# Product brief: tabletop chess robot

**Who it is for**
- Families, and children learning chess, who want an opponent that plays on a real board.
- We are a consumer brand and have it made under contract. It sells in the middle price range, so cost matters, but it must look and feel friendly.

**What it is**
- A robot arm that stands behind its own chess board, sees the position and moves the men itself. It has a face and a voice.

**What it must do**
- Play with a full set plus a spare queen a side: 34 men, on squares of at least 30 mm.
- Reach every square, and places beside the board for captured men.
- Lift 30 g, and carry any man over any standing man.
- Set a man down within 2 mm of where it should stand.
- Make a simple move within 10 s.
- Show its face on a screen of at least 5 inches.

**Safety**
- Any one contact of the gripper squeezes with 3 N at most.
- The arm stops when it meets a hand.
- It stays upright with the arm anywhere it goes in play.
- Men may count as small parts: any magnet in them stays under a flux index of 50 kG² mm² (EN 71-1, ASTM F963).

**Limits**
- At rest, the whole set takes no more than 650 mm of table width, 550 mm of depth and 430 mm of height.
- 5.5 kg at most, with men and mains adapter.
- Runs from our stock adapter: 12 V, 36 W, with a 5.5 x 2.1 mm barrel plug.
- Indoor use, dry, at room temperature.

**Making it**
- 20,000 a year.
- The maker moulds plastics and assembles small appliances. Its largest press takes a moulding 550 mm long. Assembly is by hand, with screwdrivers and bench presses.

The designer's answer:

**What the board asks of the arm**

I start with the men. The king is 70 mm high on a 27 mm base. All men share a bead low on the body with a waist under it, so one gripper can take them all there. An open finger tip reaches 22.3 mm from the claw's axis. When it takes a pawn, a king on the next square is 9.8 mm in radius at that height. On 30 mm squares he would start 20 mm from the axis and be hit; on 34 mm squares he starts at 24.2 mm, which leaves 1.9 mm. A king standing 2 mm off could still be touched, so beside one the controller must open the claw only part way. So the squares are 34 mm and the field is 272 mm. With two files of parking on the left, and on the right one beside the keys and a short second one behind them, the tray comes to 490 x 300 mm, still one moulding on the maker's press.

The shoulder stands behind the board, and the farthest square, h1, is 378 mm from it. To pass over a king, a man must rise more than 70 mm.

**Two upright axes and a tilting forearm**

An arm with a horizontal shoulder axis would hold its own weight all day. I estimate the arm at 0.89 kg, centred 189 mm out when stretched: 0.89 x 9.81 x 0.189 = 1.65 N m. With upright shoulder and elbow axes, the bearings carry that and the motors only swing the arm.

For the lift I weigh a sliding column against a tilting forearm. The column would raise the whole arm by about 78 mm, from a pawn's waist to carrying height. The body's slot would grow from 32 to 110 mm in a body 132 mm high. Tilting only the forearm moves some 0.15 kg. A second link of equal length makes a parallelogram that keeps the claw upright. The price is that the claw moves inward as it rises, so shoulder and elbow must correct for it.

The upper arm is 255 mm. The forearm's pivot lies 71 mm ahead of the elbow and 48 mm aside, and the wrist is 110 mm further on. Stretched, that reaches 442 mm. The forearm tilts from 2° down to 52° up. At the top the finger tips are 103.6 mm above the table, and a carried queen clears a king by 4 mm.

**Drives**

- Shoulder: the stretched links and load have about 0.053 kg m². Reaching 90°/s in 0.3 s takes 0.053 x 5.2 = 0.28 N m, plus the motor's own rotor. A 47:1 gearmotor and an 18 to 72 tooth belt give 0.6 N m rated and 1.4 at the limit. Two 6804 bearings, 30 mm apart, each take 1.65 / 0.030 = 55 N from the arm's weight.
- Elbow: the motor sits behind the shoulder axis, inside the body, where it adds almost nothing to the swinging inertia. I estimate 0.005 kg m² beyond the elbow, so 120°/s in 0.2 s takes 0.005 x 10.5 = 0.05 N m, plus the rotor. A 600 mm belt runs through the arm, 16 to 40 teeth, for 0.35 N m rated. Two 6801 bearings lie 9 mm apart.
- Lift: forearm, claw and a 30 g load need about 0.14 N m when level. A 12 mm gearmotor with an 18 to 80 tooth gear pair gives 0.42 N m, and a spring helps it. The pinion slips on a tolerance ring at 0.2 N m, so a hand on the claw doesn't strip the gearbox.
- Grip: one small motor turns a three-lobed cam that pushes three fingers together. While all three grip, the side forces cancel on the motor's shaft. Soft TPU tips hook under the bead.

An error of 2 mm at 378 mm is only 0.3° at the shoulder. So each arm joint has its magnetic angle sensor on the joint itself, after belt or gears.

**Seeing the board, and the face**

A camera in the head's brow, 260 mm up, would see a king on the fourth rank hide 197 x 70 / 176 = 78 mm of board behind it, more than two squares. On a stalk, about 370 mm up and further forward, that falls to 109 x 70 / 287 = 27 mm. The stalk turns on a swivel with a detent, so a knock makes it slip. The head carries a 5.5 inch display behind a tinted visor, on a friction hinge.

**What 20,000 a year pays for**

Housings are moulded ABS, mostly with 2 to 2.4 mm walls, draft and screws from behind or below. Frame, arm beam and elbow yoke are die cast in A380. Each bearing pair sits in one bore, cut in one set-up, so the two seats stay in line. Bracket, link and rod are stamped from 1.5 mm galvanised steel, with their pivot holes reamed afterwards. Large pulleys and lift gears are sintered. Motors, bearings, belts, display, cameras, hinge and swivel are bought.

The men carry 10 x 3 mm ferrite discs, each shut in by a welded cap, and hold to a steel sheet under the field. Neodymium would hold harder, but I want a loose magnet to be harmless.

**Keeping it upright**

Two 3 mm steel plates in the foot weigh about 770 g. Stretched straight ahead with its load, the arm tips with about 115 kg mm about the front feet, and the base, some 2.2 kg, holds with 190. That needs the two feet under the tongue that meets the tray. On the ballast's feet alone the balance would be 144 against 123, and it would fall forward.

**Leads, assembly and service**

The leads run up the hollow shoulder shaft, along the beam, and up through the elbow shaft. They are tied at the elbow's mid range, so they twist 85° each way. Nothing hangs outside the arm.

Claw, lift and arm are built apart; the head is built up on its hinge. The arm drops into the frame from above, and its locknut goes on from below. Each belt is drawn up by a screw in its motor's plate. The body shells close after the head is on, and come off again with it in place. The backpack is held 90 mm off while speaker and camera are plugged in.

**Check against the brief**

- Set and squares: met, 34 men on 34 mm squares, against 30.
- Seeing the position: to be tested. A king on the second rank still hides 177 x 70 / 287 = 43 mm, more than a square, so the last known position must help.
- Reach: met, 442 mm against 378 mm for h1 and 400 mm for the farthest parking place; folded, the arm comes in to 89 mm, and d8 needs 111.
- Payload 30 g: met by the lift's torque, 0.42 N m against 0.14; the grip on each kind of man is to be tested.
- Any man over any man: missed on part of the back rank. Over b8 to e8 the arm can't fold far enough for the fully raised claw. On d8, the worst square, a man rises straight for about 55 to 60 mm and then leaves on a slant, so a tall neighbour in front can block it. At the right parking strip's places nearest the robot the shoulder's swing ends first, at worst after about 30 mm of straight rise, and at its front end the fully raised arm is 4 mm too short. The links' lengths and the shoulder's swing must be worked out anew, and the body's slot and the balance after them.
- Placing within 2 mm: to be tested. The claw has 0.6 mm of play each way that no sensor sees.
- Move in 10 s: to be tested. A pawn from h7 to h5 should take about 9 s from rest to rest, with the lift's four strokes of 49° at its 60°/s and their ramps.
- Screen: met, 5.5 inches against 5.
- Squeeze: missed for a single contact. At the current limit three fingers that share the load press with an estimated 2.5 N each, but if a child's finger stops only one of them, that one gets the cam's whole torque: 3 x 2.5 = 7.5 N at the tip, and three times that a third of the way down the finger, where the lever is a third as long. The cam must push each finger through a spring of its own that lets no more than 0.8 N through to the tip, so 3 x 0.8 = 2.4 N at that place; whether that holds every man, and what the rotor's momentum or a touch still nearer the hub adds, is to be tested. Neither these springs nor the new links and swing are in the model below yet, and both changes must be before it is released.
- Stopping at a hand: the bridges switch off on excess current or position error; to be tested. Near the straight arm the elbow acts as a toggle, and its push along the arm is much higher than the torques suggest. So the controller lowers the current limits of both shoulder and elbow as the arm straightens; by how much is to be worked out and measured. The new links must also keep it bent over every place, for on a quite straight arm no limit is low enough; far moves may get slower.
- Upright: met ahead by the estimate above. Stretched to the left, a foot no wider there than on the right would leave a thin margin, about 153 against 140 kg mm. So its flat rim reaches 15 mm further left, and the two rubber feet under it stand at least 15 mm further out: 153 + 2.2 x 15 = 186 against 140 - 0.92 x 15 = 126; to be tested.
- Magnets: estimated at about 30 kG² mm² bare; to be tested.
- Size at rest: met, about 590 x 486 x 384 mm of 650 x 550 x 430.
- Mass: not shown yet. I estimate 5 kg with men and adapter, too close to 5.5 for a guess; all parts must be weighed before release.
- Power: likely. The bridges take 1.9 A x 12 V = 23 W at most and the electronics about 10 W, so 33 of 36 W; the draw at full load is to be measured.
- Indoor use: nothing is sealed, as dry rooms allow; the body's warmth is to be measured.
- Hand assembly: open. The men's caps need an ultrasonic welder, and the maker must be asked whether he has one.
- Cost: not costed.

Two more points stay open. There are no brakes: whether the forearm sinks when the bridges switch off must be measured, and if so its spring made stronger. And if someone leans on the folded arm until the robot tips, the lift link's neck sees an estimated 211 MPa, about where this sheet may start to yield, because the covers leave it only 8 mm of depth. Before release the link must change from DX51D to S280GD, which yields at 280 MPa or more.

design.py (build123d, millimetres) builds the pieces and their assembly, and ends with product, the parts list, where each made piece names the folder of its shop programs. Its other words: bodies: what moves as one, the first standing still; joins: how the copies of a body hold; joints: a tree, each at 0 in the pose drawn; stops: copies that meet at the end of a range; loops: pins that close a linkage; couples: gears, screws, belts and cables; followers: pushed along until they touch; springs: their two ends; cables: drawn only; order: each copy with the way it comes from, and how far; show: about six seconds of the product at work; yearly: how many are made in a year; spec: the ratings, loads, sizes and flows of such a product; drives: what moves each axis; tools: tool points with their payload. Part 1 of 5:

FILE: design.py
"""Tabletop chess robot: a folding arm with a three-finger claw, behind its own tray, board and men."""

import math
from functools import cache

from build123d import *


# Mouldings and fasteners
WALL, THIN, DRAFT = 2.2, 2.0, 1.0  # housings, arm covers, degrees
SEAM = 0.15  # play between two mouldings
SMALL_BOSS, SMALL_PILOT, SMALL_CLEAR = 4.4, 1.7, 2.4  # for ST2.2 screws
LARGE_BOSS, LARGE_PILOT, LARGE_CLEAR = 5.8, 2.3, 3.2  # for ST2.9 screws
M3_CLEAR, M3_WASHER, PCB, SHEET = 3.4, (7, 3.2, 0.5), 1.6, 1.5
SWITCH_HEIGHT, SWITCH_TRAVEL, SWITCH_GAP = 1.5, 0.25, 0.3  # tactile switches, and the play over them
TIGHT, TIGHT_SEAT, TIGHT_PLASTIC = 0.02, 0.01, 0.05  # how much smaller a press fit's hole is: for pins, for bearings, and in plastics
TIGHT_KNURL, TIGHT_STUB = 0.06, 0.04  # the same for a hub on a knurl's crests, and for a stub shaft in sheet
BOND_LINE, LINER_TIGHT = 0.18, 0.16  # room for adhesive under the crown; how much larger a nylon liner is than its drilled bore
SLIP = 0.03  # the play of a D bore that is slid onto a gearmotor's shaft, whose bearings bear no press

# Tray and board
SQUARE = 34
TRAY_W, TRAY_D, TRAY_R = 490, 300, 16
TRAY_LOW, TRAY_BED, TRAY_TOP = 2, 9, 14
BOARD_W, BOARD_SHEET, FILM = 303, 280, 0.5
BOARD_BEVEL, BOARD_NOTCH = (3, 1.2), (1, 0.4)  # along its front and back edges, and the notch in the middle of each
SHEET_PEGS, PEG_COLLAR, SHEET_PEG = [(x, y) for x in (-120, 0, 120) for y in (-120, 0, 120)], 4, (3, 2.6)  # they carry the board's sheet
SHEET_FLOAT, SHEET_PLAY, PUSH_NUT = 0.5, 0.1, (9.7, 1.3)  # room round the outer collars, and over the push-on washers under them
INLAY_RIM = 4
PANEL_X, PANEL_Y = 188, -35  # corner of the key panel
TRAY_SCREWS = [(s * x, y) for s in (-1, 1) for x, y in ((172, -130), (172, 0), (172, 130), (232, 0), (228, 130))]
TRAY_FEET = [(s * x, y) for s in (-1, 1) for x, y in ((205, -125), (205, 115))] + [(0, -125), (0, 0)]
BOARD_STUDS = [(x, y) for x in (-147, 147) for y in (-145.5, 145.5)] + [(x, y) for x in (-50, 50) for y in (-50, 50)]
DOCK_PEGS, DOCK_PEG = [(-45, 140), (45, 140)], 8
LEAD_X, LEAD_Z, LEAD_D, RELIEF = 124, 4.5, 3.2, 4.4  # where the tray's lead leaves its back edge, and the neck of its strain relief
TRAY_SINK = 1.2  # how far the screws' heads are sunk
TRAY_PLAY, TRAY_SLOT = 0.6, (2.6, 1)  # room round the bottom plate; the width of its screws' slots
KEY_X, RING_Y, RING_D, OK_D, RING_PITCH = 216.5, -85, 37, 18, 14
ROUND_KEYS = [((KEY_X, -123.5), 23), ((KEY_X - 12, -52), 14), ((KEY_X + 12, -52), 14)]
KEY_SWITCHES = [at for at, _ in ROUND_KEYS] + [(KEY_X + i * RING_PITCH, RING_Y + j * RING_PITCH) for i, j in ((0, 0), (1, 0), (-1, 0), (0, 1), (0, -1))]
KEY_RAIL = 20
KEY_SCREWS = [(KEY_X + s * KEY_RAIL, y) for s in (-1, 1) for y in (-108, -64.5)]
KEY_BOARD, KEY_BOARD_Z = (48, 100), 5.8

# Chessmen: base radius, height of the lower bead, stem radius there, top of the core and its radius
MEN = {"pawn": (10.2, 13, 4.3, 35, 1.8), "rook": (11.5, 13.5, 5.6, 36.5, 2.8), "knight": (12, 13.8, 5.4, 15.5, 3.4),
       "bishop": (12.5, 15, 4.8, 48, 1.8), "queen": (13.3, 17, 5.2, 57, 2.2), "king": (13.5, 17, 5.3, 59, 2.4)}
# A pawn is a small part by EN 71-1 and ASTM F963, so the magnets are weak ferrite: a flux index of about 30 kG2 mm2 bare, where 50 is the limit
MAGNET_D, MAGNET_H, FELT, FELT_SMALL, FELT_LARGE = 10, 3, 0.5, 20, 24
MAGNET_TUBE, MAGNET_CAP = 12.4, (1, 3)  # the magnet's tube, and the wall and height of the cap that shuts it
WELD_RIDGE, CAP_PLAY, MAGNET_PLAY = 0.4, 0.1, 0.2  # the cap's energy director; the room round the tube, and under the magnet once the ridge has melted
TUBE_END = MAGNET_CAP[0] + WELD_RIDGE
MAGNET_Z = TUBE_END + MAGNET_PLAY
SMALL_MEN, LARGE_MEN = ("pawn", "rook", "knight"), ("bishop", "queen", "king")
ROOK_TOP, QUEEN_RIM, KING_TOP = 43.5, 61.5, 70
# Where they stand, as (file, rank); files -0.5 and -1.5 are the left parking strip
WHITE = {"pawn": [(1, 3), (3, 2), (4, 5), (6, 2), (7, 4), (8, 2), (-1.5, 8), (-0.5, 8)], "rook": [(1, 1), (8, 1)], "knight": [(3, 3), (5, 2)],
         "bishop": [(3, 1), (-1.5, 7)], "queen": [(4, 1), (-1.5, 1)], "king": [(5, 1)]}
BLACK = {"pawn": [(1, 7), (2, 7), (3, 6), (5, 7), (6, 7), (7, 6), (8, 7), (-0.5, 2)], "rook": [(1, 8), (8, 8)], "knight": [(2, 8), (6, 6)],
         "bishop": [(3, 8), (-0.5, 1)], "queen": [(1, 6), (-1.5, 2)], "king": [(5, 8)]}

# Foot, ballast and frame
FOOT_W, FOOT_FRONT, FOOT_BACK, FOOT_R = 164, 150.3, 306, 16
FOOT_LEFT = 15  # how much further its flat rim reaches on the left, against the arm stretched out there
FOOT_LOW, FOOT_RIM, FOOT_TOP = 0.5, 8, 42.5
FLARE_LOW, FLARE_TOP = (161, 129, 15, 240), (110, 98, 10, 243)  # width, depth, corner radius, middle in y
BALLAST, BALLAST_T, BALLAST_Z = (148, 116, 12), 3, 3
FOOT_SCREWS = [(x, y) for x in (-65, 65) for y in (191, 280)]
BASE_FEET = [(s * x, y) for s in (-1, 1) for x, y in ((52, 189), (66.5, 290.5))]  # under the ballast
TONGUE_FEET = [(-73 - FOOT_LEFT, 159), (73, 159), (-73 - FOOT_LEFT, 285)]  # under the flat rim: they keep it upright with the arm stretched out
LINK_AT, LINK_Z, LINK_BOARD = (68.5, 212), 3.4, (20, 24)  # the USB-C board
LINK_HOLES = [(-1.5, -8.7), (-1.5, 8.7)]
FRAME_MID, FRAME_W, FRAME_D, FRAME_WALL = (-3.5, 245), 97, 82, 2.4
FRAME_LOW, DECK = BALLAST_Z + 2 * BALLAST_T, 76.5
FRAME_SCREWS = [(FRAME_MID[0] + s * 53.5, y) for s in (-1, 1) for y in (234, 272)]
LEAD_HOLE, LEAD_HOLE_D = (0, 60), 16  # in the frame's back wall

# Shoulder, J1
SHOULDER, SWING = (-25, 230), 182
BEARING_6804, BEARING_6801 = (20, 32, 7, 23.8), (12, 21, 5, 14.9)  # bore, outside, width, inner ring
SHOULDER_SEATS, SHOULDER_TUBE, SEAT_LIP = (42, 79), 37.5, (1.2, 1)  # the bore's floor and mouth; the width and height of the lip under it
SHOULDER_SHAFT = (34.5, 14, [(20, SHOULDER_SEATS[1]), (22, 90.5), (24, 109), (27, 111)])  # bottom, bore, and diameter and top of each step
SHOULDER_TEETH, SHOULDER_CENTRES, SHOULDER_BELT_Z = (18, 72), 52.2, 81.5  # GT2 belt, 200 long
BELT_PITCH, BELT_W, BELT_BACK = 2, 6, 0.7
PULLEY_FLANGE = (0.2, 0.6)  # on a motor's pulley: its play beside the belt, and its thickness
MOTOR_D, MOTOR_PCD, MOTOR_PILOT, MOTOR_SHAFT = 25, 17, 7, 12  # 25 mm gearmotors
PLATE_HOLES = [(0, -17), (0, 17)]  # the slots of a motor's plate
PLATE_TAB, TENSION_DROP, TENSION_L = (19, 12, 10), 5.5, 6  # its tab: from the motor's axis, width, depth; how far down the tab's screw lies, and its length
SHOULDER_MOTOR, SHOULDER_MOTOR_L = (SHOULDER[0] + SHOULDER_CENTRES, SHOULDER[1]), (21, 52)  # gearbox and whole length
TENSION_FACE = FRAME_MID[0] + FRAME_W / 2 - (DECK - TENSION_DROP - FRAME_LOW) * math.tan(math.radians(DRAFT)) - SHOULDER_MOTOR[0]  # from a motor's axis to that screw's tip
SENSOR_BOARD, SENSOR_CHIP, SENSOR_HOLES = (19, 14, 1.0), (0, 3), [(-7.2, 10), (7.2, 10)]
# The angle sensors' rings: outside, bore, height, and the gap to the board. At the chip they give 23 to 76 and 24 to 74 mT
SHOULDER_MAGNET, ELBOW_MAGNET = (32, 24, 4, 2), (26, 15, 2.5, 1.2)
SHOULDER_NUT, ELBOW_NUT = (27, 2, 7), (17.6, 1.7, 4.3)  # brass: the collar that the ring lies against, its depth, and the whole height
SHOULDER_SENSOR_Z, ELBOW_SENSOR_Z = 39.5, 98.5
DRUM_D, DRUM_TOP, DRUM_GROOVES = 92, 127.5, (46, 80, 114)

# Body
BODY_W, BODY_H, BODY_R, BODY_Z = 149, 132, 28, 109
BODY_FRONT, BODY_SEAM, BODY_BACK, BODY_EDGE, BACK_EDGE = 176, 292, 311, 22, 18
SLOT_Z, SLOT_H, SLOT_END, SLOT_DEPTH = 112, 32.4, 19.5, 38
END_WALL, SCREEN, SCREEN_TURN, END_H = (15, THIN), (13, 1), -42, 35  # the white wall at the slot's rear end, and the dark screen beside it
BODY_SCREWS, BODY_POST_Y = [(x, BODY_Z + z) for x in (-59.5, 59.5) for z in (-43, 43)], 203
BUTTON_AT, BUTTON_D, LIGHT_D = (42, 114), 19, 25
BUTTON_BOARD, BUTTON_BOARD_Y, BUTTON_HOLES = (24, 42), 187, [(0, -17.5), (0, 17.5)]
WINDOW_AT, WINDOW, WINDOW_T, CAMERA_D = (0, 162), (15.4, 8.4), 1.0, 8
LENS_SPOTS, LENS_SPOT = [(WINDOW_AT[0] + side * 3.8, WINDOW_AT[1]) for side in (-1, 1)], (4, 0.2)  # two round lenses stand on the window; the camera looks through the right one
MIC_HOLES = [(-26, 55), (26, 55)]
KNOB_AT, KNOB_D, KNOB_FACE, KNOB_WING = (245, 110), 44, 76, 55
JACK_AT = (-38, 68)  # 5.5 x 2.1 barrel socket
SPINE_Y, SPINE_T, SPINE_TOP = 281.5, 2, 171.5
SPINE_SCREWS, SPINE_NUT = [(23, 267), (36, 267)], (-35, 269)  # two from above; the third, under the drum, from below
STANDOFF, CLINCH_HOLE = 8, 4.2  # self-clinching M3 standoffs and nuts
PACK_BOSS = 8.4  # the body's bosses go over the standoffs and stand on the spine
BOARDS_Y = SPINE_Y - SPINE_T + STANDOFF
PACK_SCREWS = [(x, z) for x in (-52, 52) for z in (90, 138)]
MAIN_BOARD, MAIN_Z, MAIN_HOLES = (90, 44), 142, [(x, y) for x in (-41, 41) for y in (-18, 18)]
MOTION_BOARD, MOTION_Z, MOTION_HOLES = (90, 42), 97, [(x, y) for x in (-41, 41) for y in (-7, 17)]
MAIN_NOTCH, PROCESSOR_AT, PROCESSOR, HEAT_SINK = (16, 18), (15.5, -3.5), (30, 3), (24, 10)
COAX_AT, ANTENNA_AT, ANTENNA = (11, -13.3), (22, 68), (40, 9, 0.3)  # the processor's antenna socket, and the foil in the body's back
SPINE_WINDOW, SPINE_WINDOW_D = (0, 156), 16  # the way for the head's and the chest's leads
NECK_HOLE = (16, 9)  # a slot under the neck: like that window, its bushing passes the display's 12-way JST SH plug, 13 x 2.8
PACK_W, PACK_H, PACK_R, PACK_Z, PACK_BACK, PACK_EDGE = 132, 100, 22, 126, 336, 9
PLUG_WINDOW = (30, 34, 6, (25, 130))  # with the backpack held off, a finger reaches the speaker's and the board camera's sockets through it
PORT_AT, PORT = (319, 118), (30, 11)
SPEAKER_AT, SPEAKER_D = (-8, 118), 40

# Head and stalk
HEAD_W, HEAD_H, HEAD_Z, HEAD_FRONT, HEAD_BACK, HEAD_WALL = 166, 112, 232, 177, 300, 2.4
HEAD_FULL = (3.4, 3.3)  # how square it is, seen from the front and from above
SEAM_Y, SEAM_KNEE, SEAM_LEAN = 250, 258, 45  # the visor's edge runs forward from the knee to the chin
NECK_Y, NECK_Z, NECK_SCREW_X, NECK_TILT, NECK_OPENING = 262, 186, 13, 6, (40, 22)
HINGE_X, HINGE_ROWS, HINGE_BACK = 14, (201, 217), 270
HINGE_SCREWS = [(side * HINGE_X, z) for z in HINGE_ROWS for side in (-1, 1)]
DISPLAY, DISPLAY_Y = (127, 74, 3.5), 207  # 5.5 inch, 122 x 68.5 active
CARRIER_SCREWS, CARRIER_FOOT = [(x, HEAD_Z + z) for x in (-44, 44) for z in (-20, 20)], 274
CROWN_Y, CROWN_D, CROWN_RIM, CROWN_BAND, CROWN_TOP, CROWN_POINTS = 229, 38, 46, 298, 313, 8
CROWN_FOOT = 292  # the step under its band
STALK_AT, STALK_TURN, STALK_FOOT = (36, 323), -97.5, 176.3
STALK_W, STALK_H, STALK_KNEE, STALK_R, STALK_RISE = 20, 16, 271, 42, 16.5
STALK_BOOM, CAP_L, CAMERA_AT = 166, 70, 46
SWIVEL_D, SWIVEL_FLATS, SWIVEL_BACK, SWIVEL_FLANGE = 14, 10, 327, (32, 20, 3)
SWIVEL_Z, SWIVEL_PITCH = 159, (24, 12)
SWIVEL_SCREWS = [(STALK_AT[0] + i * SWIVEL_PITCH[0] / 2, SWIVEL_Z + j * SWIVEL_PITCH[1] / 2) for j in (-1, 1) for i in (-1, 1)]
STALK_RIBS, STALK_RIB, CAMERA_FLAT = [STALK_FOOT + 7 * k for k in range(5)], 1.3, 7.2

# Upper arm and elbow, J2
UPPER_ARM, BEND = 255, 102
ARM_W, ARM_LOW, ARM_TOP, ARM_START, ARM_EDGE = 38.4, 97, 126, 36, 7
BARREL_D, BARREL_LOW, BARREL_SLOPE = 54, 89, (200, 226)
BEAM_W, BEAM_LOW, BEAM_FLOOR, BEAM_TOP = 30, 102, 104.5, 115
ARM_SCREWS, DRUM_SCREWS = [(70, 0), (135, 0), (190, 0)], [(18, -17), (18, 17)]
ELBOW_MOTOR_X, ELBOW_MOTOR_L, PLATE_Z = -17, (23, 42), 125.3
ELBOW_TEETH, ELBOW_BELT_Z = (16, 40), 116.5  # GT2 belt, 600 long
ELBOW_SEATS, ELBOW_TUBE = (100, 114), 26.5
YOKE_LOW, YOKE_TOP, YOKE_KEEL, YOKE_PCD = 128, 131, 3.5, 19.4
ELBOW_SHAFT = (95.7, 9, [(12, YOKE_LOW), (15.2, YOKE_TOP)])  # as the shoulder's
PULLEY_NOSE, NOSE_DRAFT = 14.8, 10  # the elbow's pulley stands on the upper bearing's inner ring
BEAM_HOLE, BRACE_TOP, BEAM_DRAFT = (212, 5), 109, 1.5
# The shoulder's two seats carry torque: they are turned this much under size, and a fine knurl raises them to what is drawn.
# The elbow's pulley drives the yoke directly: it sits on the plain journal, and the locknut clamps it under the head
KNURL_RISE = 0.08
SHOULDER_BORE, HUB_BORE = (d - TIGHT_KNURL for d, _ in SHOULDER_SHAFT[2][1:-1])
ELBOW_BORE = BEARING_6801[0] - TIGHT
SHOULDER_HUB, HUB_TOP = 29, SHOULDER_SHAFT[2][2][1]  # the pulley's hub, and the top of the beam's
YOKE_THREAD, SENSOR_THREAD, PLATE_THREAD = (5, 6.5), (5, 6.5), (6.5, 8)  # tapped and drilled depths
CAP_LOW, CAP_TOP, BLOCK_END, BLOCK_W, BLOCK_EDGE = 126.5, 140, 52.5, 46.8, 5.5
TONGUE_W, TONGUE_TOP, TONGUE_END = 40, 134, 80
BLOCK_SCREWS, BRACKET_SCREWS = [(7, -40), (20, -57)], [(31, -48), (44, -48)]

# What holds the arm's leads
ARM_LEAD, LEAD_PITCH, LEAD_STACK = 2, 2.1, 1.75  # sheathed, and made for twisting; side by side; one on top of two
TIE, TIE_HEAD, TIE_SLOT = (2.5, 1), (4.5, 3.5), (3.4, 2)  # a cable tie's strap and head, and the cast slots that it passes
BEAM_TIES, BEAM_LANE = (38, 108, 196), 6.8  # the leads run straight from tie to tie, beside the cover's bosses
YOKE_TIE, YOKE_SADDLE = -17, 134
GUARD_LOW, GUARD_T, GUARD_START, GUARD_MOUTH = 93.9, 1.2, 234.5, 8  # the guard under the elbow's turning end
GUARD_SCREWS, COMB_X, COMB_FIN, COMB_PITCH = [(238, -12.2), (238, 12.2)], 245, (4, 0.8, 2.5), 2.6  # its comb squeezes each sheath by 0.2
CLIP, CLIP_RISE, BRACKET_CLIP, LINK_CLIP, LINK_CLIP_TURN = (8, 7), 4, (-24, 0.5), (48, 13), 24  # a clip's base and its lead's height; one each side of the lift pivot

# Lift, J3: sizes from its pivot, with the forearm level
PIVOT, LIFT = (71, -48, 106), 48
LIFT_LOW, LIFT_HIGH = -2, 52  # at its lowest the claw reaches a man that has fallen over; at its highest it carries a queen 4 mm over a king
LIFT_SPARE, HORN_R, HORN_ARC = 0.5, 16, 25  # degrees from the range's ends to the stops, and the stops' horns
WRIST, ROD_PIVOT = (110, 8), (-5.9, 12.7)
FORE_W, FORE_H, FORE_EDGE, LOBE_R, FORE_ROOF = 46.8, 34, 7, 18, 14
CHEEK, LINK_IN, LINK_WEB, ROD_Y = 9.5, 12, 23, 6.8
MODULE, LIFT_TEETH, MESH = 0.6, (18, 80), 158
LIFT_CENTRES = MODULE * sum(LIFT_TEETH) / 2
LIFT_MOTOR = (LIFT_CENTRES * math.cos(math.radians(MESH)), LIFT_CENTRES * math.sin(math.radians(MESH)))
SECTOR_PIN, SECTOR_T, PINION_T, PINION_IN = (9, 0.5), 3, 4, 13
LIFT_SHAFT, LIFT_HEAD, LIFT_MAGNET = (6, 8.5), (8.5, 0.8), (4, 2.5)  # each of the two stub shafts, its head, and the magnet in the outer one's end
LIFT_BORE = LIFT_SHAFT[0] - TIGHT_STUB
LIFT_SENSOR_TURN, SENSOR_STANDOFF = 200, (3.6, 4)  # the chip lies on the pivot's axis, 2 mm from the magnet, in 62 mT
TOLERANCE_RING = (5, 4)  # the tolerance ring between the pinion and the motor's sleeve
WRIST_PIN, WRIST_HEAD = (3, 6), (5, 0.8)
WRIST_PLAY = 0.1  # on each side of the claw's carrier, between the link's cheeks
ROD_PEG, SPRING_PIN, SPRING_Y = (31, 10), (80, 13), 1.5
PEG, PEG_NECK, PEG_RIDGE = (2.5, 8), (1.5, 0.8), 0.1  # the spring's grooved pin, its neck, and how far its ridges stand over
SPRING_D, SPRING_WIRE, SPRING_FREE = 6, 0.6, 28  # it pulls the forearm up
FORE_SCREWS = [(50, -6), (65, -6)]
N20, N20_PCD = (12, 10, 24), 9  # 12 mm gearmotors

# Claw, J4: sizes from the wrist pivot
HUB_R, HUB_LOW, HUB_WALL = 20, -32, 1.8
FINGERS, FINGER_T, FINGER_TIP, TIP_REACH = (0, 120, 240), 3, (20.3, -94), 15.5
FINGER_PIVOT, FINGER_STOP = (11.5, -28), 6.6  # and the radius of the ribs that stop the tails, 2 degrees past open, while the cam is out
SHOE_CENTRE, SHOE_R, SHOE_TILT = (12.5, -15.2), 8, 6  # the sphere of the shoe that runs on the cam, and how far its axis dips
SHOE_HEAD, SHOE_STEM, SHOE_HOLE = 1, (1.5, 1.6, 0.1), 2.2  # its head's height, its stem's size, length and play, and the depth of the stem's hole
FINGER_PIN, PIN_SEAT, PIN_PLAY = (2, 8), 4, 0.03  # the pin, how far its hole goes past the finger's middle, and the finger's play on it
FINGER_SPRING, FINGER_SPRING_Z, FINGER_SPRING_X = (3.2, 0.3, 7), -17.8, (9, 14.6)  # outside, wire and free length; its height and its two seats
CARRIER_LOW, CARRIER_FACE, CARRIER_SIDE, CLAW_SCREWS = -11.6, -10, (8.8, LINK_IN - WRIST_PLAY), [(-11.5, 0), (8, -6.6), (8, 6.6)]
CAM_TOP, CAM_LOW, CAM_STEM, CAM_BEARING = -13.3, -17.3, (5, -22.5), -19.5  # the lobes; the stem's diameter and end; the top of its bearing
CAM_LEAD = (0.8, 1)  # the chamfer under the lobes
GRIP_SHUT, CAM_RISE, FINGER_SWING = 90, 2.3, 10.5  # the cam's turn from open to shut, how far it pushes the fingers' tails out, and their swing

# Sockets, on their boards: a side-entry socket by its mouth on the edge, an upright one by its middle
EDGE_ROW = {"tray": -38.5, "shoulder motor": -29.5, "shoulder sensor": -19.5, "elbow motor": -10.7, "elbow sensor": -1.4, "lift motor": 7.4, "lift sensor": 16.7,
            "grip motor": 27.5}
MOTION_SOCKETS = {name: (x, -MOTION_BOARD[1] / 2) for name, x in EDGE_ROW.items()} | {"supply": (38, -22.5), "button": (-MOTION_BOARD[0] / 2, 3), "main": (30, 14)}
MAIN_SOCKETS = {"motion": (38, -5), "display": (-7, 3.5), "chest camera": (-7, -9.5), "microphone": (-21, 7), "board camera": (-18, -15.5), "speaker": (-28, -13),
                "volume": (-MAIN_BOARD[0] / 2, -10.5)}
SENSOR_SOCKET, BUTTON_SOCKET, KEY_SOCKET, LINK_SOCKET = (0, SENSOR_BOARD[1]), (0, -9), (0, KEY_BOARD[1] / 2 + 4), (-LINK_BOARD[0] / 2, 1.5)
USB_MOUTH = LINK_BOARD[0] / 2 + 1.1


# ---------------------------------------------------------------- sketches and features

def level(z):
    return Plane.XY.offset(z)


def upright(y):
    """Sketched in x and z; heights count toward the player."""
    return Plane.XZ.offset(-y)


def sideways(x):
    return Plane.YZ.offset(x)


def polar(r, angle, at=(0, 0)):
    return at[0] + r * math.cos(math.radians(angle)), at[1] + r * math.sin(math.radians(angle))


def shifted(points, by):
    return [(x + by[0], y + by[1]) for x, y in points]


def rounded(w, h, r, at=(0, 0)):
    with BuildSketch() as sketch, Locations(at):
        RectangleRounded(w, h, r) if r else Rectangle(w, h)
    return sketch.sketch


def disc(d, at=(0, 0)):
    with BuildSketch() as sketch, Locations(at):
        Circle(d / 2)
    return sketch.sketch


def oval(length, width, at=(0, 0), turn=0):
    with BuildSketch() as sketch, Locations(at):
        SlotOverall(length, width, rotation=turn)
    return sketch.sketch


def outline(*corners):
    """A polygon of (x, y) and (x, y, radius) corners; a radius shrinks to what its two sides allow."""
    points, runs = [Vector(*c[:2]) for c in corners], []
    for k, corner in enumerate(corners):
        here = points[k]
        a, b = points[k - 1] - here, points[(k + 1) % len(points)] - here
        if len(corner) == 2:
            runs.append([here])
            continue
        half = math.radians(a.get_angle(b)) / 2
        room = [side.length * (0.48 if len(other) == 3 else 0.96) for side, other in ((a, corners[k - 1]), (b, corners[(k + 1) % len(points)]))]
        reach = min(corner[2] / math.tan(half), *room)
        a, b = a.normalized(), b.normalized()
        runs.append([here + a * reach, here + (a + b).normalized() * (reach * (1 - math.sin(half)) / math.cos(half)), here + b * reach])
    edges = []
    for run, following in zip(runs, runs[1:] + runs[:1]):
        edges += [Edge.make_three_point_arc(*run)] if len(run) == 3 else []
        edges.append(Edge.make_line(run[-1], following[0]))
    face = Face(Wire(edges))
    return face if face.normal_at().Z > 0 else -face


def pad(sketch, plane, height, draft=0.0, edge=0):
    """The sketch extruded from the plane, either way; it narrows by the draft, and its far edge is rounded."""
    way, face = plane.z_dir * math.copysign(1, height), (plane * sketch).faces()[0]
    face = face if face.normal_at().dot(way) > 0 else -face
    solid = Solid.extrude_taper(face, face.normal_at() * abs(height), draft) if draft else Solid.extrude(face, way * abs(height))
    if edge:
        solid = solid.fillet(edge, max(solid.faces(), key=lambda f: f.center().dot(way)).edges())
    return solid


def post(plane, at, d, height, draft=0.0):
    """A round post from the plane, either way; it narrows by the draft, or widens if that is negative."""
    foot = Plane(plane.from_local_coords(at), x_dir=plane.x_dir, z_dir=plane.z_dir * math.copysign(1, height))
    far = d / 2 - abs(height) * math.tan(math.radians(draft))
    return Solid.make_cone(d / 2, far, abs(height), foot) if draft else Solid.make_cylinder(d / 2, abs(height), foot)


def boss(plane, at, d, pilot, height):
    """A screw boss from its tip on the plane to the wall that carries it, cored all the way."""
    return post(plane, at, d, height, -0.5) - post(plane, at, pilot, height, 0.5)


def block(x0, x1, y0, y1, z0, z1):
    return Solid.make_box(x1 - x0, y1 - y0, z1 - z0, Plane((x0, y0, z0)))


def turned(*profile):
    """A solid of revolution about z, from (r, z) or (r, z, radius) corners."""
    return Solid.revolve(Plane.XZ * outline(*profile), 360, Axis.Z)


def through(*profile, width=600):
    """An outline in x and z, extruded both ways along y."""
    return pad(outline(*profile), upright(width / 2), width)


def sensor_plane(plane, distance, turn):
    """Where a sensor board lies, with its near edge this far from the plane's origin: its y points away from there."""
    away = plane.from_local_coords(polar(1, turn)) - plane.origin
    return Plane(plane.origin + away * distance, x_dir=away.cross(plane.z_dir), z_dir=plane.z_dir)


def beside(magnet):
    return magnet[0] / 2 + magnet[3]


def tip_radius(teeth):
    """GT2: the belt's cords lie 0.254 above the pulley."""
    return teeth * BELT_PITCH / math.pi / 2 - 0.254


def pulley_sketch(teeth):
    with BuildSketch() as sketch:
        Circle(tip_radius(teeth))
        with PolarLocations(tip_radius(teeth) - 0.18, teeth):
            Circle(0.58, mode=Mode.SUBTRACT)
    return sketch.sketch


def tooth_edges(teeth, angles, backlash=0.06):
    """Involute teeth at these angles, with the root lands between them."""
    pitch = MODULE * teeth / 2
    base, root, tip = pitch * math.cos(math.radians(20)), pitch - 1.25 * MODULE, pitch + MODULE
    involute = lambda r: math.sqrt((r / base) ** 2 - 1) - math.acos(base / r) if r > base else 0
    half = lambda r: math.degrees((math.pi * MODULE / 2 - backlash) / (2 * pitch) + involute(pitch) - involute(r))
    radii = [root + (tip - root) * k / 5 for k in range(6)]
    flanks = [[polar(r, a + side * half(r)) for r in radii[::-side]] for a in angles for side in (-1, 1)]
    edges = [Edge.make_spline(flanks[0])]
    for last, flank in zip(flanks, flanks[1:]):
        edges += [Edge.make_line(last[-1], flank[0]), Edge.make_spline(flank)]
    return edges


def flatted(d, across):
    """A D-shaft's section, its flat toward +y."""
    with BuildSketch() as sketch:
        Circle(d / 2)
        with Locations((0, across)):
            Rectangle(d, d, mode=Mode.SUBTRACT)
    return sketch.sketch


def circuit_board(size, holes, d, thickness=PCB, at=(0, 0)):
    with BuildPart() as board:
        with BuildSketch():
            add(rounded(*size[:2], 1.5, at))
            with Locations(*holes):
                Circle(d / 2, mode=Mode.SUBTRACT)
        extrude(amount=thickness)
    return board.part


# ---------------------------------------------------------------- tray, board and keys

def tray_body(inset=0.0):
    """Two wings with the board's bed between them."""
    bed, low = (BOARD_W + 1) / 2 + inset, TRAY_LOW - bool(inset)
    with BuildPart() as body:
        add(pad(rounded(TRAY_W - 2 * inset, TRAY_D - 2 * inset, TRAY_R - inset), level(low), TRAY_TOP - inset - low, DRAFT, 0 if inset else 1))
        add(through((-bed, TRAY_BED - inset), (bed, TRAY_BED - inset), (bed + 0.2, TRAY_TOP + 2), (-bed - 0.2, TRAY_TOP + 2)), mode=Mode.SUBTRACT)
    return body.part


def inlay_sketch(side, play=0.0):
    """The film on a wing; the right one goes round the key panel."""
    x0, x1, y, r = BOARD_W / 2 + 2 + play, TRAY_W / 2 - INLAY_RIM - play, TRAY_D / 2 - INLAY_RIM - play, TRAY_R - INLAY_RIM
    if side < 0:
        return outline((-x0, -y, 1), (-x0, y, 1), (-x1, y, r), (-x1, -y, r))
    return outline((x0, -y, 1), (PANEL_X - play, -y, 5), (PANEL_X - play, PANEL_Y + play, 7), (x1, PANEL_Y + play, 5), (x1, y, r), (x0, y, 1))


def lead_notch():
    return pad(rounded(RELIEF + 0.3, 12, 0, (LEAD_X, TRAY_D / 2)), level(TRAY_LOW - 1), LEAD_Z + RELIEF / 2 - TRAY_LOW + 1, DRAFT)


def make_tray_top():
    under, floor = TRAY_TOP - WALL, TRAY_LOW + THIN
    with BuildPart() as tray:
        add(tray_body())
        add(tray_body(WALL), mode=Mode.SUBTRACT)
        add([boss(level(floor + TRAY_SINK), at, SMALL_BOSS, SMALL_PILOT, under - floor - TRAY_SINK + 0.3) for at in TRAY_SCREWS])
        add([boss(level(KEY_BOARD_Z + PCB), at, SMALL_BOSS, SMALL_PILOT, under - KEY_BOARD_Z - PCB + 0.3) for at in KEY_SCREWS])
        add([post(level(under - 1), at, SMALL_PILOT, 2) for at in KEY_SCREWS], mode=Mode.SUBTRACT)
        for y in (-100, -50, 0, 50, 100):  # ribs under the bed
            add(pad(rounded(BOARD_W - 10, 1.3, 0, (0, y)), level(TRAY_BED - WALL), floor + WALL - TRAY_BED, DRAFT))
        add([post(level(TRAY_BED), at, 4, 2.4, 2) for at in BOARD_STUDS])
        add([pad(inlay_sketch(side), level(TRAY_TOP), -FILM) for side in (-1, 1)], mode=Mode.SUBTRACT)
        add([post(level(under), at, d + 0.6, WALL) for at, d in ROUND_KEYS + [((KEY_X, RING_Y), RING_D)]], mode=Mode.SUBTRACT)
        add(lead_notch(), mode=Mode.SUBTRACT)
    return tray.part


def make_tray_bottom():
    """Its slots point at its middle: they centre it, and let it shrink 0.2% more or less than the top"""
    inset, (slot, longer) = WALL + TRAY_PLAY, TRAY_SLOT
    with BuildPart() as plate:
        with BuildSketch(level(TRAY_LOW)):
            RectangleRounded(TRAY_W - 2 * inset, TRAY_D - 2 * inset, TRAY_R - inset)
            add(rounded(44, 56, 4, (LEAD_X + 16, TRAY_D / 2)), mode=Mode.SUBTRACT)  # room for the lead
            with Locations(*DOCK_PEGS):
                Circle(DOCK_PEG / 2 + 0.1, mode=Mode.SUBTRACT)
        extrude(amount=THIN)
        for d, height, mode in ((8.4, THIN + TRAY_SINK, Mode.ADD), (5, TRAY_SINK, Mode.SUBTRACT), (slot, THIN + TRAY_SINK, Mode.SUBTRACT)):
            add([pad(oval(d + longer, d, (x, y), math.degrees(math.atan2(y, x))), level(TRAY_LOW), height) for x, y in TRAY_SCREWS], mode=mode)
    return plate.part


def make_inlay(side):
    with BuildPart() as film:
        add(pad(inlay_sketch(side, SEAM), level(TRAY_TOP - FILM), FILM))
    return film.part


def make_left_inlay():
    return make_inlay(-1)


def make_right_inlay():
    return make_inlay(1)


def board_body(inset=0.0):
    return pad(rounded(BOARD_W - 2 * inset, TRAY_D - 2 * inset, 2.5 - inset), level(TRAY_BED), TRAY_TOP - TRAY_BED - inset, DRAFT, 0 if inset else 0.6)


def board_bevel(side, width, deeper=0.0):
    (run, drop), y, top = BOARD_BEVEL, TRAY_D / 2, TRAY_TOP - deeper
    slope = outline((side * (y - run), TRAY_TOP + 1), (side * (y - run), top), (side * (y + run), top - 2 * drop), (side * (y + run), TRAY_TOP + 1))
    return pad(slope, sideways(-width / 2), width)


def make_chess_board():
    """It lifts out and turns round; its squares are printed. The sheet hangs loose on its pegs, so that warmth doesn't bow it."""
    with BuildPart() as board:
        add(board_body())
        add(board_body(THIN), mode=Mode.SUBTRACT)
        for sizes in ((TRAY_W,), BOARD_NOTCH):
            add([board_bevel(side, *sizes) for side in (-1, 1)], mode=Mode.SUBTRACT)
        add([post(level(TRAY_TOP - THIN), at, d, -length) for at in SHEET_PEGS for d, length in ((PEG_COLLAR, FILM + SHEET_PLAY), SHEET_PEG)])
    return board.part


def make_board_sheet():
    """Steel under the field, for the men's magnets; only its middle hole is tight"""
    with BuildPart() as sheet:
        add(pad(rounded(BOARD_SHEET, BOARD_SHEET, 5), level(0), FILM))
        add([post(level(0), at, PEG_COLLAR + (2 * SHEET_FLOAT if any(at) else SHEET_PLAY), FILM) for at in SHEET_PEGS], mode=Mode.SUBTRACT)
    return sheet.part


KEY_LOW, KEY_WEB, KEY_TOP = 9.6, 0.7, TRAY_TOP + 0.3


def key_rooms():
    """The hollows under the keys."""
    rooms = [post(level(KEY_LOW), at, d - 2.8, KEY_TOP - KEY_LOW - 1.4, DRAFT) for at, d in ROUND_KEYS + [((KEY_X, RING_Y), OK_D)]]
    ring = turned((OK_D / 2 + 2.4, KEY_LOW), (RING_D / 2 - 1.4, KEY_LOW), (RING_D / 2 - 1.5, KEY_TOP - 1.5), (OK_D / 2 + 2.5, KEY_TOP - 2.1))
    return rooms + [Pos(KEY_X, RING_Y) * ring]


def make_key_plate():
    """All keys stand on one silicone web, whose rails are pinched between the key board and the tray's roof"""
    seat, roof, middle = KEY_BOARD_Z + PCB, TRAY_TOP - WALL, RING_Y - 4.5
    with BuildPart() as plate:
        add(pad(rounded(KEY_BOARD[0], 96, 5, (KEY_X, middle)), level(KEY_LOW), KEY_WEB))
        add([pad(rounded(2.4, 76, 0.8, (KEY_X + side * (KEY_RAIL + 1), middle)), level(seat), roof - seat) for side in (-1, 1)])
        add([post(level(seat), at, 7.4, roof - seat) for at in KEY_SCREWS])
        add([post(level(seat), at, SMALL_BOSS + 0.3, roof - seat) for at in KEY_SCREWS], mode=Mode.SUBTRACT)
        add([pad(disc(d, at), level(KEY_LOW), KEY_TOP - KEY_LOW, DRAFT, 0.5) for at, d in ROUND_KEYS + [((KEY_X, RING_Y), OK_D)]])
        add(Pos(KEY_X, RING_Y) * turned((OK_D / 2 + 1, KEY_LOW), (RING_D / 2, KEY_LOW), (RING_D / 2 - 0.1, KEY_TOP, 0.5), (OK_D / 2 + 1.1, KEY_TOP - 0.8, 0.4)))
        add(key_rooms(), mode=Mode.SUBTRACT)
        plunger = seat + SWITCH_HEIGHT + SWITCH_GAP
        add([post(level(plunger), at, 2.6, KEY_TOP - plunger - 1, -DRAFT) for at in KEY_SWITCHES])
    return plate.part


def make_key_board():
    return circuit_board(KEY_BOARD, shifted(KEY_SCREWS, (-KEY_X, -RING_Y)), SMALL_CLEAR, at=(0, 4))


# ---------------------------------------------------------------- chessmen

def man_profile(kind):
    """Plinth, bell and bead, which all men share."""
    r, bead, stem = MEN[kind][:3]
    return [(0, 0), (r - 0.3, 0), (r, 1.6, 3), (r - 0.2, 3, 0.6), (r - 1.1, 3.5), (r - 0.2, 4.7, 1), (0.52 * r, bead - 1.6, 0.8), (0.52 * r + 2, bead, 0.8),
            (stem, bead + 2, 3)]


def man_core(kind):
    """The hollow, with the magnet's seat in a tube of its own"""
    r, bead, stem, top, pin = MEN[kind]
    seat, tube, floor = MAGNET_D / 2 + 0.03, MAGNET_TUBE / 2, MAGNET_Z + MAGNET_H
    apex = 1 + (r - 0.2 - tube) * (bead - 6.3) / (0.48 * r - 0.2)
    mouth = min(r - 2, (FELT_SMALL if kind in SMALL_MEN else FELT_LARGE) / 2 - 0.5)  # the felt laps over the rim
    return turned((0, -1), (mouth, -1), (mouth, 0), (r - 2.6, 3.6), (tube + 0.9, apex - 0.6), (tube + 0.1, apex - 0.3), (tube, TUBE_END), (seat, TUBE_END), (seat, floor),
                  (seat - 0.6, floor), (max(stem - 1.9, pin + 0.3), bead), (pin, top, 0.6), (0, top))


def make_magnet_cap():
    """Welded ultrasonically onto the tube's end, it shuts the magnet in. It is drawn before its ridge melts and it sinks by that much"""
    (wall, height), bore, ridge = MAGNET_CAP, MAGNET_TUBE + 2 * CAP_PLAY, (MAGNET_TUBE + MAGNET_D) / 4
    with BuildPart() as cap:
        add(post(level(0), (0, 0), bore + 2 * wall, height, -DRAFT))
        add(post(level(wall), (0, 0), bore, height, -DRAFT), mode=Mode.SUBTRACT)
        add(turned((ridge - WELD_RIDGE, wall), (ridge + WELD_RIDGE, wall), (ridge + 0.03, TUBE_END), (ridge - 0.03, TUBE_END)))
    return cap.part


def turn_man(kind, *upper):
    with BuildPart() as man:
        add(turned(*man_profile(kind), *upper))
        add(man_core(kind), mode=Mode.SUBTRACT)
    return man.part


def make_pawn():
    with BuildPart() as pawn:
        add(turned(*man_profile("pawn"), (3.3, 24.2, 1), (6.2, 25.5, 0.7), (3.3, 27.2), (0, 29)))
        with Locations((0, 0, 32.4)):
            Sphere(6)
        add(man_core("pawn"), mode=Mode.SUBTRACT)
    return pawn.part


def rook_crown():
    """The bowl and the four crenels."""
    crenels = [pad(rounded(20, 1.6, 0), level(ROOK_TOP - 2.4), 4).rotate(Axis.Z, a) for a in (45, 135)]
    return post(level(ROOK_TOP - 4.4), (0, 0), 10, 6, -2).fuse(*crenels)


def make_rook():
    with BuildPart() as rook:
        add(turn_man("rook", (4.7, 33, 1.5), (6.3, 34.5, 0.6), (6.1, 35.8), (7, 36.8, 0.6), (7.1, ROOK_TOP, 0.4), (0, ROOK_TOP)))
        add(rook_crown(), mode=Mode.SUBTRACT)
    return rook.part


def knight_core():
    with BuildPart() as core:
        for z, x, a, b in ((12, 0, 2.8, 2.6), (43.5, -0.4, 2.1, 1.4)):
            with BuildSketch(level(z)), Locations((x, 0)):
                Ellipse(a, b)
        loft()
    return core.part


def ear_gap():
    return pad(rounded(5, 2, 0, (1.7, 0)), level(46.8), 20, -DRAFT)


def make_knight():
    neck = [(15, 0, 5.2, 4.4), (20, 0.6, 7, 4.9), (26, 0.5, 7.3, 4.8), (34, -1.6, 5.6, 4.2), (40, -1, 5.8, 4), (44.5, -0.2, 4.6, 3.3), (46.6, 0.3, 1.8, 1.4)]
    muzzle = [(0, 41.4, 2.8, 4.2), (5, 39.8, 2.5, 3.9), (9, 37.6, 2.1, 2.9), (11.6, 36.4, 2, 2.6), (12.4, 36.1, 1.1, 1.4)]
    with BuildPart() as knight:
        for z, x, a, b in neck:
            with BuildSketch(level(z)), Locations((x, 0)):
                Ellipse(a, b)
        loft()
        for x, z, a, b in muzzle:
            with BuildSketch(sideways(x)), Locations((0, z)):
                Ellipse(a, b)
        loft()
        mane = outline((-4, 18), (-7.6, 19, 1), (-9.4, 33, 30), (-7.6, 45, 8), (-1.8, 48.2), (-0.8, 46.7), (2, 44), (-3, 40))
        ridges = outline((-3.5, 18.6), (-6.5, 19.6, 1), (-8.1, 33, 30), (-6.6, 44.2, 8), (-2, 46.2), (-3.5, 40))
        ears = outline((-1.4, 44.6), (1.6, 50.6, 0.4), (3.3, 43.6))
        add([pad(sketch, upright(width / 2), width) for sketch, width in ((mane, 2.4), (ridges, 5.2), (ears, 4.8))])
        add(turned(*man_profile("knight")[:-1], (4, 16.4), (0, 16.4)))
        add([man_core("knight"), knight_core(), ear_gap()], mode=Mode.SUBTRACT)
    return knight.part


def make_bishop():
    with BuildPart() as bishop:
        add(turn_man("bishop", (3.5, 34, 1.5), (8.2, 35.8, 0.7), (4, 37.8, 0.6), (5.4, 40.2, 1.6), (3.3, 42.2, 0.4), (6.6, 46, 5), (3.6, 51.6, 9), (0.9, 53.2),
                     (2.2, 54.6, 1.4), (1.2, 56.5, 1.4), (0, 56.5)))
        add(through((2.1, 49.2), (3.6, 47.8), (5.8, 52.2), (3, 53.4), width=20), mode=Mode.SUBTRACT)  # the mitre's slit
    return bishop.part


def royal_stem(waist):
    return [(3.8, waist, 1.5), (8.1, waist + 1.8, 0.7), (4.2, waist + 3.8, 0.6), (5.6, waist + 6, 1.6), (4, waist + 7.8), (6.3, waist + 9.3, 0.7), (4.1, waist + 11, 0.6)]


def queen_crown():
    """The dish round the orb, and the scallops of the coronet."""
    dish = turned((0, 64.5), (1, 64.5, 1.2), (1.7, 63, 2), (1.8, 61.8), (4.4, 59.4, 0.6), (6.4, QUEEN_RIM), (6.4, 66), (0, 66))
    scallop = pad(outline((0, QUEEN_RIM - 1.9, 0.8), (1.9, QUEEN_RIM + 0.5), (-1.9, QUEEN_RIM + 0.5)), sideways(4.8), 4)
    return dish.fuse(*(scallop.rotate(Axis.Z, 22.5 + 45 * k) for k in range(8)))


def make_queen():
    with BuildPart() as queen:
        add(turn_man("queen", *royal_stem(40), (4.9, 56.5, 9), (7.7, QUEEN_RIM), (6, QUEEN_RIM), (3, 65), (0, 65)))
        add(queen_crown(), mode=Mode.SUBTRACT)
    return queen.part


def make_king():
    arm = [(2, -9), (1.2, -5.7), (4.4, -6.5), (4.4, -2.5), (1.2, -3.2), (2, 0)]
    cross = outline(*shifted(arm + [(-x, z) for x, z in arm[::-1]], (0, KING_TOP)))
    with BuildPart() as king:
        add(turn_man("king", *royal_stem(40.5), (5, 55.5, 12), (7.3, 60.1, 0.7), (2.6, 61.9, 6), (0, 62)))
        add(pad(cross, upright(1.4), 2.8))
    return king.part


def make_felt(d):
    with BuildPart() as felt:
        add(post(level(0), (0, 0), d, FELT))
    return felt.part


def make_small_felt():
    return make_felt(FELT_SMALL)


def make_large_felt():
    return make_felt(FELT_LARGE)


# ---------------------------------------------------------------- foot and frame

def foot_body(inset=0.0):
    """A flat tongue that meets the tray, and the flared plinth on it."""
    x, front, back, low = FOOT_W / 2 - inset, FOOT_FRONT + inset, FOOT_BACK - inset, FOOT_LOW - bool(inset)
    left = -x - FOOT_LEFT
    with BuildPart() as body:
        for (w, d, r, y), z in ((FLARE_LOW, FOOT_RIM - inset), (FLARE_TOP, FOOT_TOP - inset)):
            with BuildSketch(level(z)):
                add(rounded(w - 2 * inset, d - 2 * inset, r - inset, (0, y)))
        loft(ruled=True)
        add(pad(outline((left, front, 3 - inset), (x, front, 3 - inset), (x, back, FOOT_R - inset), (left, back, FOOT_R - inset)), level(low), FOOT_RIM - inset - low,
                DRAFT, 0 if inset else 0.8))
    return body.part


def link_notch():
    return pad(rounded(12, 13, 0, (FOOT_W / 2 - 1, LINK_AT[1])), level(FOOT_LOW - 1), 10.7, DRAFT)


def make_foot():
    with BuildPart() as bosses:
        add([boss(level(FRAME_LOW), at, LARGE_BOSS, LARGE_PILOT, 26) for at in FOOT_SCREWS])
        add([boss(level(LINK_Z + PCB), at, SMALL_BOSS, SMALL_PILOT, 26) for at in shifted(LINK_HOLES, LINK_AT)])
        add([boss(level(BALLAST_Z), at, d, d - 2.6, 4) for at in TONGUE_FEET for d in (10, 5)])
        add(foot_body(WALL / 2), mode=Mode.INTERSECT)
    with BuildPart() as foot:
        add(foot_body())
        add(foot_body(WALL), mode=Mode.SUBTRACT)
        add(bosses.part)
        for x, y in DOCK_PEGS:  # tabs under the tray, with the pegs that key it
            add(pad(rounded(22, 20, 2, (x, FOOT_FRONT - 8.5)), level(FOOT_LOW), TRAY_LOW - FOOT_LOW))
            add(post(level(TRAY_LOW), (x, y), DOCK_PEG, 2.6, 2))
            add(post(level(FOOT_LOW), (x, y), DOCK_PEG - 3, 2.6, 2), mode=Mode.SUBTRACT)
        add(pad(rounded(FRAME_W + 1, FRAME_D + 1, 8, FRAME_MID), level(FOOT_TOP), -WALL), mode=Mode.SUBTRACT)
        add(link_notch(), mode=Mode.SUBTRACT)
    return foot.part


def ballast_sketch():
    w, d, r = BALLAST
    y0, y1, (_, y), half = FLARE_LOW[3] - d / 2, FLARE_LOW[3] + d / 2, LINK_AT, LINK_BOARD[1] / 2 + 1
    with BuildSketch() as sketch:
        add(outline((-w / 2, y0, r), (w / 2, y0, r), (w / 2, y - half, 2), (49, y - half, 3), (49, y + half, 3), (w / 2, y + half, 2), (w / 2, y1, r), (-w / 2, y1, r)))
        with Locations(*FOOT_SCREWS, *FRAME_SCREWS):
            Circle(M3_CLEAR / 2, mode=Mode.SUBTRACT)
    return sketch.sketch


def make_ballast_plate():
    with BuildPart() as plate:
        extrude(ballast_sketch(), BALLAST_T)
    return plate.part


def make_link_board():
    return circuit_board(LINK_BOARD, LINK_HOLES, SMALL_CLEAR)


def make_sensor_board():
    return circuit_board(SENSOR_BOARD, SENSOR_HOLES, 2.2, SENSOR_BOARD[2], (0, SENSOR_BOARD[1] / 2))


SHOULDER_SENSOR = sensor_plane(Plane((*SHOULDER, SHOULDER_SENSOR_Z), z_dir=(0, 0, -1), x_dir=(1, 0, 0)), beside(SHOULDER_MAGNET), -90)
SHOULDER_SENSOR_HOLES = [tuple(SHOULDER_SENSOR.from_local_coords(at))[:2] for at in SENSOR_HOLES]

MOTOR_HOLES, DECK_SCREWS = [(0, -MOTOR_PCD / 2), (0, MOTOR_PCD / 2)], shifted(PLATE_HOLES, SHOULDER_MOTOR)
SEAT_STOCK, SEAT_LEAD = 0.4, 0.4


def seat(at, bearing, low, high):
    """One bore for both bearings and the spacer between them, from its lead-in down to the lip."""
    r = (bearing[1] - TIGHT_SEAT) / 2
    return Pos(*at) * turned((0, high), (r + SEAT_LEAD, high), (r, high - SEAT_LEAD), (r, low), (0, low))


def seat_core(at, bearing, low, high):
    """The same bore as cast, on one tapered core that runs on through the lip."""
    r, lip = bearing[1] / 2 - SEAT_STOCK, bearing[1] / 2 - SEAT_LIP[0]
    return Pos(*at) * turned((0, high), (r, high), (r - (high - low) / 55, low + SEAT_STOCK), (lip, low + SEAT_STOCK), (lip - 0.05, low - SEAT_LIP[1]), (0, low - SEAT_LIP[1]))


def frame_room():
    return pad(rounded(FRAME_W - 2 * FRAME_WALL, FRAME_D - 2 * FRAME_WALL, 8 - FRAME_WALL, FRAME_MID), level(FRAME_LOW), DECK - 2.5 - FRAME_LOW, DRAFT, 1)


def frame_notch():
    """The way for the lead from the USB-C board."""
    return pad(rounded(10, 9, 0, (FRAME_MID[0] + FRAME_W / 2, LINK_AT[1] + 5)), level(FRAME_LOW), 12, 3)


@cache
def frame_casting():
    """A cup that stands on the ballast, with the shoulder's bearing tube hanging from its deck"""
    under, (low, high) = DECK - 2.5, SHOULDER_SEATS
    with BuildPart() as frame:
        add(pad(rounded(FRAME_W, FRAME_D, 8, FRAME_MID), level(FRAME_LOW), DECK - FRAME_LOW, DRAFT, 2.5))
        add([pad(oval(16, 10, (x - math.copysign(3, x), y)), level(FRAME_LOW), 5, 3) for x, y in FRAME_SCREWS])
        add(frame_room(), mode=Mode.SUBTRACT)
        add(post(level(low - SEAT_LIP[1]), SHOULDER, SHOULDER_TUBE - 1, under - low + SEAT_LIP[1], -1.2))
        add(post(level(DECK), SHOULDER, SHOULDER_TUBE, high - DECK, 3))
        add(pad(rounded(24, 2.8, 0, (SHOULDER[0] + 20, SHOULDER[1])), level(under), -12, 1.5))
        add(pad(rounded(2.8, 38, 0, (SHOULDER[0], SHOULDER[1] + 34.5)), level(under), -12, 1.5))
        add([post(level(SHOULDER_SENSOR_Z), at, 4.6, under - SHOULDER_SENSOR_Z, -1) for at in SHOULDER_SENSOR_HOLES])
        add([post(level(under), at, 6.4, -3.5, 3) for at in SPINE_SCREWS + DECK_SCREWS])
        add(seat_core(SHOULDER, BEARING_6804, low, high), mode=Mode.SUBTRACT)
        add(pad(oval(MOTOR_D + 3, MOTOR_D + 0.6, (SHOULDER_MOTOR[0] - 0.6, SHOULDER_MOTOR[1])), level(under), DECK - under), mode=Mode.SUBTRACT)
        add([frame_notch(), post(level(under), SPINE_NUT, M3_CLEAR, DECK - under)], mode=Mode.SUBTRACT)
    return frame.part


def tapped(plane, at, d, depth, drill_depth, way=1):
    """A blind tapped hole with the drill's point, along the plane's normal or against it."""
    core = (d - PITCH[d]) / 2
    return on(plane, at, way < 0) * turned((0, 0), (d / 2, 0), (d / 2, depth), (core, depth), (core, drill_depth), (0, drill_depth + 0.6 * core))


PITCH = {1.6: 0.35, 2: 0.4, 3: 0.5}


def make_frame():
    with BuildPart() as frame:
        add(frame_casting())
        add(seat(SHOULDER, BEARING_6804, *SHOULDER_SEATS), mode=Mode.SUBTRACT)
        add([post(level(FRAME_LOW), at, 3, 5) for at in FRAME_SCREWS] + [post(level(DECK), at, 3, -6) for at in SPINE_SCREWS + DECK_SCREWS], mode=Mode.SUBTRACT)
        add(post(upright(FRAME_MID[1] + FRAME_D / 2), LEAD_HOLE, LEAD_HOLE_D, 5), mode=Mode.SUBTRACT)
        add([tapped(level(SHOULDER_SENSOR_Z), at, 2, *SENSOR_THREAD) for at in SHOULDER_SENSOR_HOLES], mode=Mode.SUBTRACT)
    return frame.part


SHAFT_CHAMFER, STEP_CHAMFER, REAM_STOCK = 0.6, 0.3, 0.3


def shaft_steps(low, steps):
    """A stepped shaft's outside from the bottom up, with a lead-in at the start of each seat, and a square shoulder under the head."""
    starts, corners = [low] + [top for _, top in steps], []
    for k, (d, top) in enumerate(steps[:-1]):
        c = STEP_CHAMFER if k else SHAFT_CHAMFER
        corners += [(d / 2 - c, starts[k]), (d / 2, starts[k] + c), (d / 2, top)]
    return corners + [(steps[-1][0] / 2, z) for z in starts[-2:]]


def hollow_shaft(low, bore, steps):
    """The locknut's thread and the bearings' journal, then the hubs' seats and a head: each hub is pressed up against the next step"""
    head, top = steps[-1]
    with BuildPart() as shaft:
        add(turned((bore / 2 + 0.5, low), *shaft_steps(low, steps)[:-1], (head / 2, top - SHAFT_CHAMFER), (head / 2 - SHAFT_CHAMFER, top), (bore / 2 + 0.5, top),
                   (bore / 2, top - 0.5), (bore / 2, low + 0.5)))
    return shaft.part


def make_shoulder_shaft():
    return hollow_shaft(*SHOULDER_SHAFT)


def large_pulley(teeth, bore, belt_z, top, hub=None, nose_z=None):
    """As sintered: a flange under the belt, teeth up to the top, and a hub on that, as (diameter, height), or a nose under the flange."""
    with BuildPart() as pulley:
        add(post(level(belt_z - 1.5), (0, 0), 2 * tip_radius(teeth) + 3, 1.4))
        add(pad(pulley_sketch(teeth), level(belt_z - 0.1), top - belt_z + 0.1))
        if hub:
            add(post(level(top), (0, 0), *hub))
        if nose_z:
            add(post(level(nose_z), (0, 0), PULLEY_NOSE, belt_z - 1.5 - nose_z, -NOSE_DRAFT))
        add(post(level(belt_z - 3), (0, 0), bore - REAM_STOCK, 20), mode=Mode.SUBTRACT)
    return pulley.part


def pulley_bore(d, top):
    """Reamed, with a lead-in at the end that meets the shaft first"""
    return turned((0, top), (d / 2 + STEP_CHAMFER, top), (d / 2, top - STEP_CHAMFER), (d / 2, top - 20), (0, top - 20))


SHOULDER_HUB_TOP = SHOULDER_SHAFT[2][1][1]


def shoulder_pulley_blank():
    top = SHOULDER_BELT_Z + BELT_W + 0.5
    return large_pulley(SHOULDER_TEETH[1], SHOULDER_BORE, SHOULDER_BELT_Z, top, (SHOULDER_HUB, SHOULDER_HUB_TOP - top))


def make_shoulder_pulley():
    with BuildPart() as pulley:
        add(shoulder_pulley_blank())
        add(pulley_bore(SHOULDER_BORE, SHOULDER_HUB_TOP), mode=Mode.SUBTRACT)
    return pulley.part


# ---------------------------------------------------------------- spine and boards

SPINE_FOOT, SPINE_NECK, SPINE_WING = (-42, 42, 261), (-42, 42, 250), (100, 120, 235)  # each flange: from, to, and its end in y
STANDOFFS = PACK_SCREWS + shifted(MAIN_HOLES, (0, MAIN_Z)) + shifted(MOTION_HOLES, (0, MOTION_Z))
NECK_SCREWS = [(-NECK_SCREW_X, NECK_Y), (NECK_SCREW_X, NECK_Y)]


def neck_hole(grow=0.0):
    return oval(NECK_HOLE[0] + 2 * grow, NECK_HOLE[1] + 2 * grow, (0, NECK_Y), 90)


def spine_sketches():
    """Its web in x and z, up to the bends, then the foot and the neck flange in x and y, and the knob's wing in y and z."""
    low, high, start = DECK + 2 * SPINE_T, SPINE_TOP - 2 * SPINE_T, SPINE_Y - 2 * SPINE_T
    edge = [(46, low + 2, 1), (46, 84, 1), (57.5, 84, 3), (57.5, 95.5, 3), (46, 95.5, 1), (46, 132.5, 1), (57.5, 132.5, 3), (57.5, 143.5, 3), (46, 143.5, 1),
            (46, high - 2, 3)]
    wing = [(46, SPINE_WING[0], 1), (KNOB_WING - SPINE_T, SPINE_WING[0]), (KNOB_WING - SPINE_T, SPINE_WING[1]), (46, SPINE_WING[1], 1)]
    with BuildSketch() as web:
        add(outline((SPINE_FOOT[0], low + 2), (SPINE_FOOT[0], low), (SPINE_FOOT[1], low), (SPINE_FOOT[1], low + 2), *edge[:5], *wing, *edge[5:],
                    (SPINE_NECK[1], high - 2), (SPINE_NECK[1], high), (SPINE_NECK[0], high), (SPINE_NECK[0], high - 2), *((-x, z, r) for x, z, r in edge[::-1])))
        with Locations(*STANDOFFS):
            Circle(CLINCH_HOLE / 2, mode=Mode.SUBTRACT)
        add(disc(SPINE_WINDOW_D, SPINE_WINDOW), mode=Mode.SUBTRACT)
    flanges = []
    for (x0, x1, end), holes in ((SPINE_FOOT, [disc(M3_CLEAR, at) for at in SPINE_SCREWS] + [disc(CLINCH_HOLE, SPINE_NUT)]),
                                 (SPINE_NECK, [disc(CLINCH_HOLE, at) for at in NECK_SCREWS] + [disc(6.5, at) for at in SPINE_SCREWS] + [neck_hole()])):
        with BuildSketch() as flange:
            add(outline((x0, start), (x0, end, 3), (x1, end, 3), (x1, start)))
            add(holes, mode=Mode.SUBTRACT)
        flanges.append(flange.sketch)
    with BuildSketch() as arm:
        z0, z1, end = SPINE_WING
        add(outline((start, z0), (start, z1), (end, z1, 3), (end, z0, 3)))
        add(disc(7.2, KNOB_AT), mode=Mode.SUBTRACT)
    return web.sketch, *flanges, arm.sketch


def elbow_bend(centre, axis, start, length, thickness=SHEET):
    """A quarter bend of sheet, inside radius one thickness; it starts in the direction start and turns right-handed about the axis."""
    plane = Plane(centre, x_dir=start, z_dir=axis)
    return Solid.make_cylinder(2 * thickness, length, plane, 90) - Solid.make_cylinder(thickness, length, plane)
